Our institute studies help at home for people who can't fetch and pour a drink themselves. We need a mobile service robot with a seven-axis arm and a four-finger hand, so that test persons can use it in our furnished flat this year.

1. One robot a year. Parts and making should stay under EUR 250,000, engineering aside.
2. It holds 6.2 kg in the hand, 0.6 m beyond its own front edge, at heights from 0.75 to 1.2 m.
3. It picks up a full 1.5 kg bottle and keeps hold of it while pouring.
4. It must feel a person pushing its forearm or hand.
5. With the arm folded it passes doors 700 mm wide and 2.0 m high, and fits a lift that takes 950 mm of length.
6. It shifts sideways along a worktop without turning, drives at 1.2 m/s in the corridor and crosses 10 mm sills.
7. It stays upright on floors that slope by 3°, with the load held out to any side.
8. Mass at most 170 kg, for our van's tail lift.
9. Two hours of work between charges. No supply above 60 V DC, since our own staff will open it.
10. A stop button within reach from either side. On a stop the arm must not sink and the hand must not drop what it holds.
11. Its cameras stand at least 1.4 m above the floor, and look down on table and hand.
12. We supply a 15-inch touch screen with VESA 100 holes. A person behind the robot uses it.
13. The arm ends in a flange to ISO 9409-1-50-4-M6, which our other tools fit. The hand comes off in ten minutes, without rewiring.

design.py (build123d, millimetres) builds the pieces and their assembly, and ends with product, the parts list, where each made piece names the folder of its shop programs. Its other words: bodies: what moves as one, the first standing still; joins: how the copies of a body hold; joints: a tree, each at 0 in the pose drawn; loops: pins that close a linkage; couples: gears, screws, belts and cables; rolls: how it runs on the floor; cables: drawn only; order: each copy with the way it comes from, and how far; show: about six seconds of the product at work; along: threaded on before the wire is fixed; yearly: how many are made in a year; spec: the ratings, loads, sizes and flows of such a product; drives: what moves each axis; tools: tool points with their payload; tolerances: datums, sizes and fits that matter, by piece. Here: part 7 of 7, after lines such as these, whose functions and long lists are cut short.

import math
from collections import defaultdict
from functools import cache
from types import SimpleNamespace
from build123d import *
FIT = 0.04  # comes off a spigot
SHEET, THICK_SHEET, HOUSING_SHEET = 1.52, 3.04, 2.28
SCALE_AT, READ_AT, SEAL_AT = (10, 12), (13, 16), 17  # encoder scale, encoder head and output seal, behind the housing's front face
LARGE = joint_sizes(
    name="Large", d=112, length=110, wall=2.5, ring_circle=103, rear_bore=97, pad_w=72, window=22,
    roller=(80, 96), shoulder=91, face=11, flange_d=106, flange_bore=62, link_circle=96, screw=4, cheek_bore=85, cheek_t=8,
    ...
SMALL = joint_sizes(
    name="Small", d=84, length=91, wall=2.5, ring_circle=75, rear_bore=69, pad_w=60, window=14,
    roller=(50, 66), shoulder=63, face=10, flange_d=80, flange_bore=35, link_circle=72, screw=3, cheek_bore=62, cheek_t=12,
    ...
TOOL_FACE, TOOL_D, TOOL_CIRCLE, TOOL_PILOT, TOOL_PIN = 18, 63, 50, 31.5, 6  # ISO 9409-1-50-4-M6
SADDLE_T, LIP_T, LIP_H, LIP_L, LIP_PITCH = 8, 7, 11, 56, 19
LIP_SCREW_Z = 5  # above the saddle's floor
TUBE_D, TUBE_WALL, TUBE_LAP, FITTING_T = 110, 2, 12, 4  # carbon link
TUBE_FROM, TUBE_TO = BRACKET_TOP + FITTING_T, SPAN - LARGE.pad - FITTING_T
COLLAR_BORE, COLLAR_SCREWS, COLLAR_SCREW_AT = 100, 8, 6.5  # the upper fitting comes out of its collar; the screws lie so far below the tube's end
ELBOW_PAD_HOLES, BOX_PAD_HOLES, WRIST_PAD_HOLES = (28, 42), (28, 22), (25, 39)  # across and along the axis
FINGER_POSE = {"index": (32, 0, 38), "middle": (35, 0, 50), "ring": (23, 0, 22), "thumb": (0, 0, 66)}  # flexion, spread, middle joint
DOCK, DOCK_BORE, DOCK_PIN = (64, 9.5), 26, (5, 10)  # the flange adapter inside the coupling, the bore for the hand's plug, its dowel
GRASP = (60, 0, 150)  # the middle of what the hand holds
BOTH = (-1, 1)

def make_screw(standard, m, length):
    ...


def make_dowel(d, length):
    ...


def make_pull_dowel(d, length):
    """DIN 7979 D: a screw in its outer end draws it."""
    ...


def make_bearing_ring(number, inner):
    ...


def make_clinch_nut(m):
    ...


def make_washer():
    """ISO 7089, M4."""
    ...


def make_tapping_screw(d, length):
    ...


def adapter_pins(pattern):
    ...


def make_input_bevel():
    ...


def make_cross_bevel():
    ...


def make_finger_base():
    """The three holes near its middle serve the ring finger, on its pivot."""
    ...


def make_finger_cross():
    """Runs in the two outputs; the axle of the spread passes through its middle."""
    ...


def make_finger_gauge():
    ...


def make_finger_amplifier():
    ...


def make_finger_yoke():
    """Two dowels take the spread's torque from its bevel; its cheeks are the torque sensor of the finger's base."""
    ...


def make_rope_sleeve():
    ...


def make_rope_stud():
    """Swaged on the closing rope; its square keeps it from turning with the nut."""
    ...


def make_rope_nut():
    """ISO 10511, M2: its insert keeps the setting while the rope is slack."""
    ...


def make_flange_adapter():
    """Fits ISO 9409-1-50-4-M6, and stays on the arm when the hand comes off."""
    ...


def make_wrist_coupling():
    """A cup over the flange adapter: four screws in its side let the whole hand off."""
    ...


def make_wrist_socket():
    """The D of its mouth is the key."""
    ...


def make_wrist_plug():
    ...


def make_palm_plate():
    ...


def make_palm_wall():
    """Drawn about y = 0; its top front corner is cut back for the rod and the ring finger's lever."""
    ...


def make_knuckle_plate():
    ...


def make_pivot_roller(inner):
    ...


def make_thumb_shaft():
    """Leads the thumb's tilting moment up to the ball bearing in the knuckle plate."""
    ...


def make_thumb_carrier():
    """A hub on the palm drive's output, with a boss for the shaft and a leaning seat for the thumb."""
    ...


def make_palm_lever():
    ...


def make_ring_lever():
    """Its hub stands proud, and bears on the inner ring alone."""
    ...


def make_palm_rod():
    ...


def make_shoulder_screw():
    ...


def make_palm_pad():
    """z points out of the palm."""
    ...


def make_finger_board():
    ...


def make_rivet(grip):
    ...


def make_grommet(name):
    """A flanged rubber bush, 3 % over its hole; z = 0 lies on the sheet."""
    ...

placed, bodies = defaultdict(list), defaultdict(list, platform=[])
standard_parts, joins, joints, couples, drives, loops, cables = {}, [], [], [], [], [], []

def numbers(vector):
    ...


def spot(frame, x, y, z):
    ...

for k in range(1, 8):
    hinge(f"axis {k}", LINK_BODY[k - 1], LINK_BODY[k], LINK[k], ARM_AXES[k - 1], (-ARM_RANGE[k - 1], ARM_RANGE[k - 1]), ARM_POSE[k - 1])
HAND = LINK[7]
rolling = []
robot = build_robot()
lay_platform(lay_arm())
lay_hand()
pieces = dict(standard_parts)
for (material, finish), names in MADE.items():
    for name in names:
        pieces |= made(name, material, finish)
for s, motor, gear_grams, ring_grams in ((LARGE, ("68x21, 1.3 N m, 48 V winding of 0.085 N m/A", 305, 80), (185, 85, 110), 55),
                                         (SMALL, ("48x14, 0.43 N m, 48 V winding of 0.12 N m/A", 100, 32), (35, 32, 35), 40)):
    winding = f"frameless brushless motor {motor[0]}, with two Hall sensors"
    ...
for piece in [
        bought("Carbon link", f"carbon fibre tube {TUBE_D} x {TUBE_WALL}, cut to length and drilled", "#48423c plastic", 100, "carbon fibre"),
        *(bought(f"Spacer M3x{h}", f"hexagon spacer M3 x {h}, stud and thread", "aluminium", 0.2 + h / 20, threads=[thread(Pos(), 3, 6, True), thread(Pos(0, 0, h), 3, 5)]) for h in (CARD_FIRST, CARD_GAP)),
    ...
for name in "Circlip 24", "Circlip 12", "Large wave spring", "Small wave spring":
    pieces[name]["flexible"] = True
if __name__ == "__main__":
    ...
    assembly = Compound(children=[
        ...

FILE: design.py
        *[place * make_finger_yoke() for place in placed["Finger yoke"]],  # Finger yoke
        *[place * make_finger_gauge() for place in placed["Finger gauge"]],  # Finger gauge
        *[place * make_finger_amplifier() for place in placed["Finger amplifier"]],  # Finger amplifier
        *[place * make_cross_bevel() for place in placed["Cross bevel"]],  # Cross bevel
        *[place * make_finger_cross() for place in placed["Finger cross"]],  # Finger cross
        *[place * make_finger_base() for place in placed["Finger base"]],  # Finger base
        *[place * make_input_bevel() for place in placed["Input bevel"]],  # Input bevel
        *[place * make_knuckle_plate() for place in placed["Knuckle plate"]],  # Knuckle plate
        *[place * make_rope_sleeve() for place in placed["Rope sleeve"]],  # Rope sleeve
        *[place * make_rope_stud() for place in placed["Rope stud"]],  # Rope stud
        *[place * make_rope_nut() for place in placed["Nut M2"]],  # Nut M2
        *[place * make_pivot_roller(True) for place in placed["Pivot roller inner ring"]],  # Pivot roller inner ring
        *[place * make_pivot_roller(False) for place in placed["Pivot roller outer ring"]],  # Pivot roller outer ring
        *[place * make_ring_lever() for place in placed["Ring lever"]],  # Ring lever
        *[place * make_thumb_shaft() for place in placed["Thumb shaft"]],  # Thumb shaft
        *[place * make_palm_lever() for place in placed["Palm lever"]],  # Palm lever
        *[place * make_palm_rod() for place in placed["Palm rod"]],  # Palm rod
        *[place * make_shoulder_screw() for place in placed["Shoulder screw"]],  # Shoulder screw
        *[place * make_palm_pad() for place in placed["Palm pad"]],  # Palm pad
        *[place * make_thumb_carrier() for place in placed["Thumb carrier"]],  # Thumb carrier
        *[place * make_palm_plate() for place in placed["Palm plate"]],  # Palm plate
        *[place * make_grommet("Palm grommet") for place in placed["Palm grommet"]],  # Palm grommet
        *[place * make_palm_wall() for place in placed["Palm wall"]],  # Palm wall
        *[place * make_wrist_coupling() for place in placed["Wrist coupling"]],  # Wrist coupling
        *[place * make_flange_adapter() for place in placed["Flange adapter"]],  # Flange adapter
        *[place * make_wrist_socket() for place in placed["Wrist socket"]],  # Wrist socket
        *[place * make_wrist_plug() for place in placed["Wrist plug"]],  # Wrist plug
        *[place * make_finger_board() for place in placed["Finger board"]],  # Finger board
        *[place * make_bearing_ring("6005", True) for place in placed["Bearing 6005 inner ring"]],  # Bearing 6005 inner ring
        *[place * make_bearing_ring("6005", False) for place in placed["Bearing 6005 outer ring"]],  # Bearing 6005 outer ring
        *[place * make_bearing_ring("6800", True) for place in placed["Bearing 6800 inner ring"]],  # Bearing 6800 inner ring
        *[place * make_bearing_ring("6800", False) for place in placed["Bearing 6800 outer ring"]],  # Bearing 6800 outer ring
        *[place * make_bearing_ring("6803", True) for place in placed["Bearing 6803 inner ring"]],  # Bearing 6803 inner ring
        *[place * make_bearing_ring("6803", False) for place in placed["Bearing 6803 outer ring"]],  # Bearing 6803 outer ring
        *[place * make_bearing_ring("6805", True) for place in placed["Bearing 6805 inner ring"]],  # Bearing 6805 inner ring
        *[place * make_bearing_ring("6805", False) for place in placed["Bearing 6805 outer ring"]],  # Bearing 6805 outer ring
        *[place * make_bearing_ring("6806", True) for place in placed["Bearing 6806 inner ring"]],  # Bearing 6806 inner ring
        *[place * make_bearing_ring("6806", False) for place in placed["Bearing 6806 outer ring"]],  # Bearing 6806 outer ring
        *[place * make_bearing_ring("6808", True) for place in placed["Bearing 6808 inner ring"]],  # Bearing 6808 inner ring
        *[place * make_bearing_ring("6808", False) for place in placed["Bearing 6808 outer ring"]],  # Bearing 6808 outer ring
        *[place * make_screw("ISO7380", 3, 10) for place in placed["Button screw M3x10"]],  # Button screw M3x10
        *[place * make_screw("ISO7380", 3, 5) for place in placed["Button screw M3x5"]],  # Button screw M3x5
        *[place * make_screw("ISO7380", 3, 6) for place in placed["Button screw M3x6"]],  # Button screw M3x6
        *[place * make_screw("ISO7380", 3, 8) for place in placed["Button screw M3x8"]],  # Button screw M3x8
        *[place * make_screw("ISO7380", 4, 10) for place in placed["Button screw M4x10"]],  # Button screw M4x10
        *[place * make_screw("ISO7380", 4, 16) for place in placed["Button screw M4x16"]],  # Button screw M4x16
        *[place * make_screw("ISO7380", 4, 25) for place in placed["Button screw M4x25"]],  # Button screw M4x25
        *[place * make_screw("ISO7380", 4, 6) for place in placed["Button screw M4x6"]],  # Button screw M4x6
        *[place * make_screw("ISO7380", 4, 8) for place in placed["Button screw M4x8"]],  # Button screw M4x8
        *[place * make_screw("ISO7380", 5, 10) for place in placed["Button screw M5x10"]],  # Button screw M5x10
        *[place * make_screw("ISO7380", 5, 55) for place in placed["Button screw M5x55"]],  # Button screw M5x55
        *[place * make_screw("ISO7380", 5, 8) for place in placed["Button screw M5x8"]],  # Button screw M5x8
        *[place * make_screw("ISO7380", 6, 12) for place in placed["Button screw M6x12"]],  # Button screw M6x12
        *[place * make_screw("ISO7380", 6, 16) for place in placed["Button screw M6x16"]],  # Button screw M6x16
        *[place * make_screw("ISO4762", 1.6, 6) for place in placed["Cap screw M1.6x6"]],  # Cap screw M1.6x6
        *[place * make_screw("ISO4762", 2.5, 8) for place in placed["Cap screw M2.5x8"]],  # Cap screw M2.5x8
        *[place * make_screw("ISO4762", 3, 8) for place in placed["Cap screw M3x8"]],  # Cap screw M3x8
        *[place * make_screw("ISO4762", 2, 6) for place in placed["Cap screw M2x6"]],  # Cap screw M2x6
        *[place * make_screw("ISO4762", 2, 8) for place in placed["Cap screw M2x8"]],  # Cap screw M2x8
        *[place * make_screw("ISO4762", 3, 10) for place in placed["Cap screw M3x10"]],  # Cap screw M3x10
        *[place * make_screw("ISO4762", 3, 12) for place in placed["Cap screw M3x12"]],  # Cap screw M3x12
        *[place * make_screw("ISO4762", 3, 16) for place in placed["Cap screw M3x16"]],  # Cap screw M3x16
        *[place * make_screw("ISO4762", 3, 18) for place in placed["Cap screw M3x18"]],  # Cap screw M3x18
        *[place * make_screw("ISO4762", 4, 10) for place in placed["Cap screw M4x10"]],  # Cap screw M4x10
        *[place * make_screw("ISO4762", 4, 12) for place in placed["Cap screw M4x12"]],  # Cap screw M4x12
        *[place * make_screw("ISO4762", 4, 14) for place in placed["Cap screw M4x14"]],  # Cap screw M4x14
        *[place * make_screw("ISO4762", 4, 16) for place in placed["Cap screw M4x16"]],  # Cap screw M4x16
        *[place * make_screw("ISO4762", 4, 20) for place in placed["Cap screw M4x20"]],  # Cap screw M4x20
        *[place * make_screw("ISO4762", 4, 8) for place in placed["Cap screw M4x8"]],  # Cap screw M4x8
        *[place * make_screw("ISO4762", 5, 12) for place in placed["Cap screw M5x12"]],  # Cap screw M5x12
        *[place * make_screw("ISO4762", 5, 16) for place in placed["Cap screw M5x16"]],  # Cap screw M5x16
        *[place * make_screw("ISO4762", 5, 20) for place in placed["Cap screw M5x20"]],  # Cap screw M5x20
        *[place * make_screw("ISO4762", 6, 10) for place in placed["Cap screw M6x10"]],  # Cap screw M6x10
        *[place * make_screw("ISO4762", 6, 16) for place in placed["Cap screw M6x16"]],  # Cap screw M6x16
        *[place * make_screw("ISO4762", 6, 20) for place in placed["Cap screw M6x20"]],  # Cap screw M6x20
        *[place * make_screw("ISO4762", 6, 65) for place in placed["Cap screw M6x65"]],  # Cap screw M6x65
        *[place * make_clinch_nut(4) for place in placed["Clinch nut M4"]],  # Clinch nut M4
        *[place * make_clinch_nut(5) for place in placed["Clinch nut M5"]],  # Clinch nut M5
        *[place * make_screw("ISO10642", 2, 8) for place in placed["Countersunk screw M2x8"]],  # Countersunk screw M2x8
        *[place * make_screw("ISO10642", 3, 10) for place in placed["Countersunk screw M3x10"]],  # Countersunk screw M3x10
        *[place * make_screw("ISO10642", 3, 14) for place in placed["Countersunk screw M3x14"]],  # Countersunk screw M3x14
        *[place * make_screw("ISO10642", 3, 16) for place in placed["Countersunk screw M3x16"]],  # Countersunk screw M3x16
        *[place * make_screw("ISO10642", 4, 10) for place in placed["Countersunk screw M4x10"]],  # Countersunk screw M4x10
        *[place * make_screw("ISO10642", 3, 8) for place in placed["Countersunk screw M3x8"]],  # Countersunk screw M3x8
        *[place * make_screw("ISO10642", 4, 12) for place in placed["Countersunk screw M4x12"]],  # Countersunk screw M4x12
        *[place * make_screw("ISO10642", 4, 14) for place in placed["Countersunk screw M4x14"]],  # Countersunk screw M4x14
        *[place * make_screw("ISO10642", 4, 16) for place in placed["Countersunk screw M4x16"]],  # Countersunk screw M4x16
        *[place * make_screw("ISO10642", 5, 20) for place in placed["Countersunk screw M5x20"]],  # Countersunk screw M5x20
        *[place * make_screw("ISO10642", 6, 16) for place in placed["Countersunk screw M6x16"]],  # Countersunk screw M6x16
        *[place * make_screw("ISO10642", 6, 20) for place in placed["Countersunk screw M6x20"]],  # Countersunk screw M6x20
        *[place * make_screw("ISO10642", 6, 25) for place in placed["Countersunk screw M6x25"]],  # Countersunk screw M6x25
        *[place * make_dowel(2, 10) for place in placed["Dowel 2x10"]],  # Dowel 2x10
        *[place * make_dowel(2, 16) for place in placed["Dowel 2x16"]],  # Dowel 2x16
        *[place * make_dowel(3, 10) for place in placed["Dowel 3x10"]],  # Dowel 3x10
        *[place * make_dowel(2, 6) for place in placed["Dowel 2x6"]],  # Dowel 2x6
        *[place * make_dowel(3, 12) for place in placed["Dowel 3x12"]],  # Dowel 3x12
        *[place * make_dowel(3, 20) for place in placed["Dowel 3x20"]],  # Dowel 3x20
        *[place * make_dowel(3, 24) for place in placed["Dowel 3x24"]],  # Dowel 3x24
        *[place * make_dowel(4, 8) for place in placed["Dowel 4x8"]],  # Dowel 4x8
        *[place * make_dowel(4, 10) for place in placed["Dowel 4x10"]],  # Dowel 4x10
        *[place * make_dowel(4, 12) for place in placed["Dowel 4x12"]],  # Dowel 4x12
        *[place * make_dowel(5, 10) for place in placed["Dowel 5x10"]],  # Dowel 5x10
        *[place * make_dowel(6, 12) for place in placed["Dowel 6x12"]],  # Dowel 6x12
        *[place * make_pull_dowel(4, 16) for place in placed["Pull dowel 4x16"]],  # Pull dowel 4x16
        *[place * make_pull_dowel(5, 12) for place in placed["Pull dowel 5x12"]],  # Pull dowel 5x12
        *[place * make_pull_dowel(5, 16) for place in placed["Pull dowel 5x16"]],  # Pull dowel 5x16
        *[place * make_rivet(2 * SHEET) for place in placed["Rivet 4x3.0"]],  # Rivet 4x3.0
        *[place * make_rivet(SHEET + THICK_SHEET) for place in placed["Rivet 4x4.6"]],  # Rivet 4x4.6
        *[place * make_screw("ISO4026", 4, 4) for place in placed["Set screw M4x4"]],  # Set screw M4x4
        *[place * make_screw("ISO4026", 5, 16) for place in placed["Set screw M5x16"]],  # Set screw M5x16
        *[place * make_screw("ISO4026", 6, 6) for place in placed["Set screw M6x6"]],  # Set screw M6x6
        *[place * make_tapping_screw(4.2, 13) for place in placed["Tapping screw 4.2x13"]],  # Tapping screw 4.2x13
        *[place * make_washer() for place in placed["Washer M4"]],  # Washer M4
    ])


def close_fit(z, d, size):
    return {"at": [0, 0, z], "d": d, "size": size}


def close_pins(points):
    return [{"at": list(point), "size": "H7", "position": 0.02} for point in points]


# Dowel holes that are open from outside are reamed with both pieces fixed together on their pilot, before bearings and seals go in, and the pair is marked.
# Those of pads and dock hold close positions, and meet a slot where a pilot or another dowel already places the piece
tolerances = {"together": [
    *([f"{s.name} torque sensor", f"{s.name} output flange"] for s in (LARGE, SMALL)), ["Small torque sensor", "Tool flange"],
    *(["Large output flange", link] for link in ("Shoulder saddle", "Ring bracket", "Elbow fork")), ["Small output flange", "Forearm fork"],
    *(["Shoulder housing", saddle] for saddle in ("Shoulder saddle", "Upper fitting")), ["End pulley", "Distal link"], ["Wire pulley", "Proximal link"],
    ["Ring pivot", "Ring lever"], ["Ring pivot", "Finger base"], ["Thumb shaft", "Thumb carrier"], ["Thumb shaft", "Palm lever"]]}
for s, housings in (LARGE, ("Foot housing", "Shoulder housing", "Elbow housing")), (SMALL, ("Roll housing", "Wrist housing")):
    tolerances[f"{s.name} seal carrier"] = {"features": [close_fit(-SCALE_AT[1], s.roller[1] - FIT, "h7")]}
    tolerances.update({housing: {"features": [close_fit(-SCALE_AT[1], s.roller[1], "H7")]} for housing in housings})
for s, housing, adapter, pattern in (LARGE, "Elbow housing", "Forearm adapter", ELBOW_PAD_HOLES), (SMALL, "Wrist housing", "Wrist adapter", WRIST_PAD_HOLES):
    tolerances[housing]["features"] += close_pins((s.pad - 2, across, along - s.middle) for across, along in adapter_pins(pattern))
    tolerances[adapter] = {"features": close_pins([(*adapter_pins(pattern)[0], 2)])}
for piece, side, z in ("Tool flange", 1, TOOL_FACE - 2), ("Flange adapter", -1, DOCK[1] - 2):
    tolerances[piece] = {"features": close_pins([(side * TOOL_CIRCLE / 2, 0, z)])}
tolerances["Link collar"] = {"features": [close_fit(TUBE_TO - 2, COLLAR_BORE, "H7")]}
lips = [{"at": [side * (LARGE.pad_w / 2 + FIT), LIP_L / 2 - 2, LIP_SCREW_Z], "place": FIT / 2} for side in BOTH]
tolerances["Upper fitting"] = {"features": [close_fit(-FITTING_T - 2, COLLAR_BORE - FIT, "h7"), *lips]}
tolerances["Shoulder saddle"] = {"features": lips}
tolerances["Shoulder housing"]["features"] += [{"at": [LARGE.pad - LIP_SCREW_Z, side * LARGE.pad_w / 2, LIP_L / 2 - 2 - LARGE.middle], "place": FIT / 2} for side in BOTH]

CLOSED = {f"{name} {joint}": angle for name in FINGER_POSE for joint, angle in (("flexion", -10), ("curl", -4))}
OPEN = {f"{name} {joint}": angle for name in FINGER_POSE for joint, angle in (("flexion", -40), ("curl", -30))}
product = {
    "name": "Mobile service robot with a seven-axis arm and a four-finger hand",
    "yearly": 1,
    "pieces": pieces,
    "bodies": dict(bodies),
    "joins": joins,
    "joints": joints,
    "loops": loops,
    "couples": couples,
    "drives": drives,
    "rolls": {"along": [-1, 0, 0], "wheels": rolling},
    "tools": [{"on": "Palm pad-1", "at": numbers(spot(HAND, *GRASP)), "payload_kg": 6.2}],
    # Rails; all lie under 60 V, so no metal needs an earth. Charger and bench supply feed the strings through blocking diodes and the 16 A inlet breaker.
    # Both strings return through their breakers' second poles to the negative bar on the chassis; the bar on the shelf is linked to it. Each load has a black wire to one of them.
    #   48 V, 50 A: four batteries, terminal fuse, breaker, contactor, fuse block. 20 A to each wheel driver (hub motor 15 A at peak through the slip ring's
    #      20 A ways, steering motor 5 A); 30 A through the arm's two DC wires to seven power converters. Ahead of the contactor, 10 A through each pole of the hand fuse: to the hand converter and to the logic converter.
    #   24 V, 15 A: hand converter, through the hand buffer, the arm's two hand wires and the wrist connector to four finger boards, each with a 5 A fuse and 1 A a motor.
    #   24 V, 20 A: two batteries, terminal fuse, logic breaker, key switch, logic fuse block, switch strip. 10 A to the arm inverter; 2 A to the logic converter's remote input; 2 A to safety relay, contactor
    #      coil and the hand converter's remote input; 1 A to lamp and meters; 2 A to the scanner and, through a contact of the safety relay, 3 A to the pan-tilt unit,
    #      whose supplies join their data cables at the computer's plug.
    #   12 V, 12 A: logic converter. Two computers, radio, and the screen by its video cable; the camera is fed through its IEEE 1394 cable.
    #   20 kHz AC, 150 W: arm inverter, through the arm's AC cable to four supply boards, which give 5 V, 1 A to the joint processors.
    # Drivers and inputs
    #   Arm motors 1 to 7 (15 A lasting, 20 A at peak; 5 to 7, 6 A at peak) and their brakes: one power converter each (three half bridges, pulsed brake switch), by that joint's cable from the terminal on its brake.
    #   Hall sensors, ring encoder and torque amplifier of each joint: its joint processor, by the same cable. The fibre runs from the computer through all seven processors, and returns unbroken.
    #   Finger and palm drives, finger amplifiers, fingertip sensors: the finger boards, one cable a finger, on the bus of the last processor.
    #   Hub resolver and brake, steering motor's encoder and the absolute encoder on the steering spindle: that wheel's driver.
    #   Both stop buttons lie in series at the safety relay. At once it opens the arm's stop loop (bridges off, arm brakes closed; the fingers stop and keep their grip, as they also do when their bus falls silent), cuts the
    #      pan-tilt unit and gives the wheel drivers their quick stop; 1.5 s later it drops the contactor, and the hub brakes close. There is no fan.
    # Against tipping: with the loaded arm level to the side the wheels lift at 1.55 m/s2. The drivers' ramps and quick stop are set to 1.2 m/s2 with the arm over the deck and to 0.5 with it out, and the four hub
    #   brakes give 1.3 if the supply fails. The full 1.2 m/s is for driving ahead with the arm over the deck; otherwise the controller keeps to 0.3 m/s.
    "cables": cables,
    "tolerances": tolerances,
    "order": robot.groups + robot.steps,
    "show": [
        {"move": {"roll": 300, "pan": 25, "tilt": -10, "axis 1": -30, "axis 2": -25, "axis 4": 25, "axis 6": 40, **OPEN}, "seconds": 1.6},
        {"move": {"palm": -15, **CLOSED}, "seconds": 0.8},
        {"move": {"axis 1": 10, "axis 2": 5, "axis 3": 20, "axis 4": 10, "axis 5": -30, "pan": 50}, "seconds": 1.4},
        {"move": {"axis 7": -100, "axis 6": 20}, "seconds": 1.2},
        {"move": {**{f"steer {k}": 90 for k in range(1, 5)}, **{f"axis {k}": 0 for k in range(1, 8)}, "pan": 0, "tilt": 0}, "seconds": 1.4}],
    "spec": {"grams": 140000, "volts": 48, "watts": 350, "run_hours": 2}}  # the 48 V string runs down first
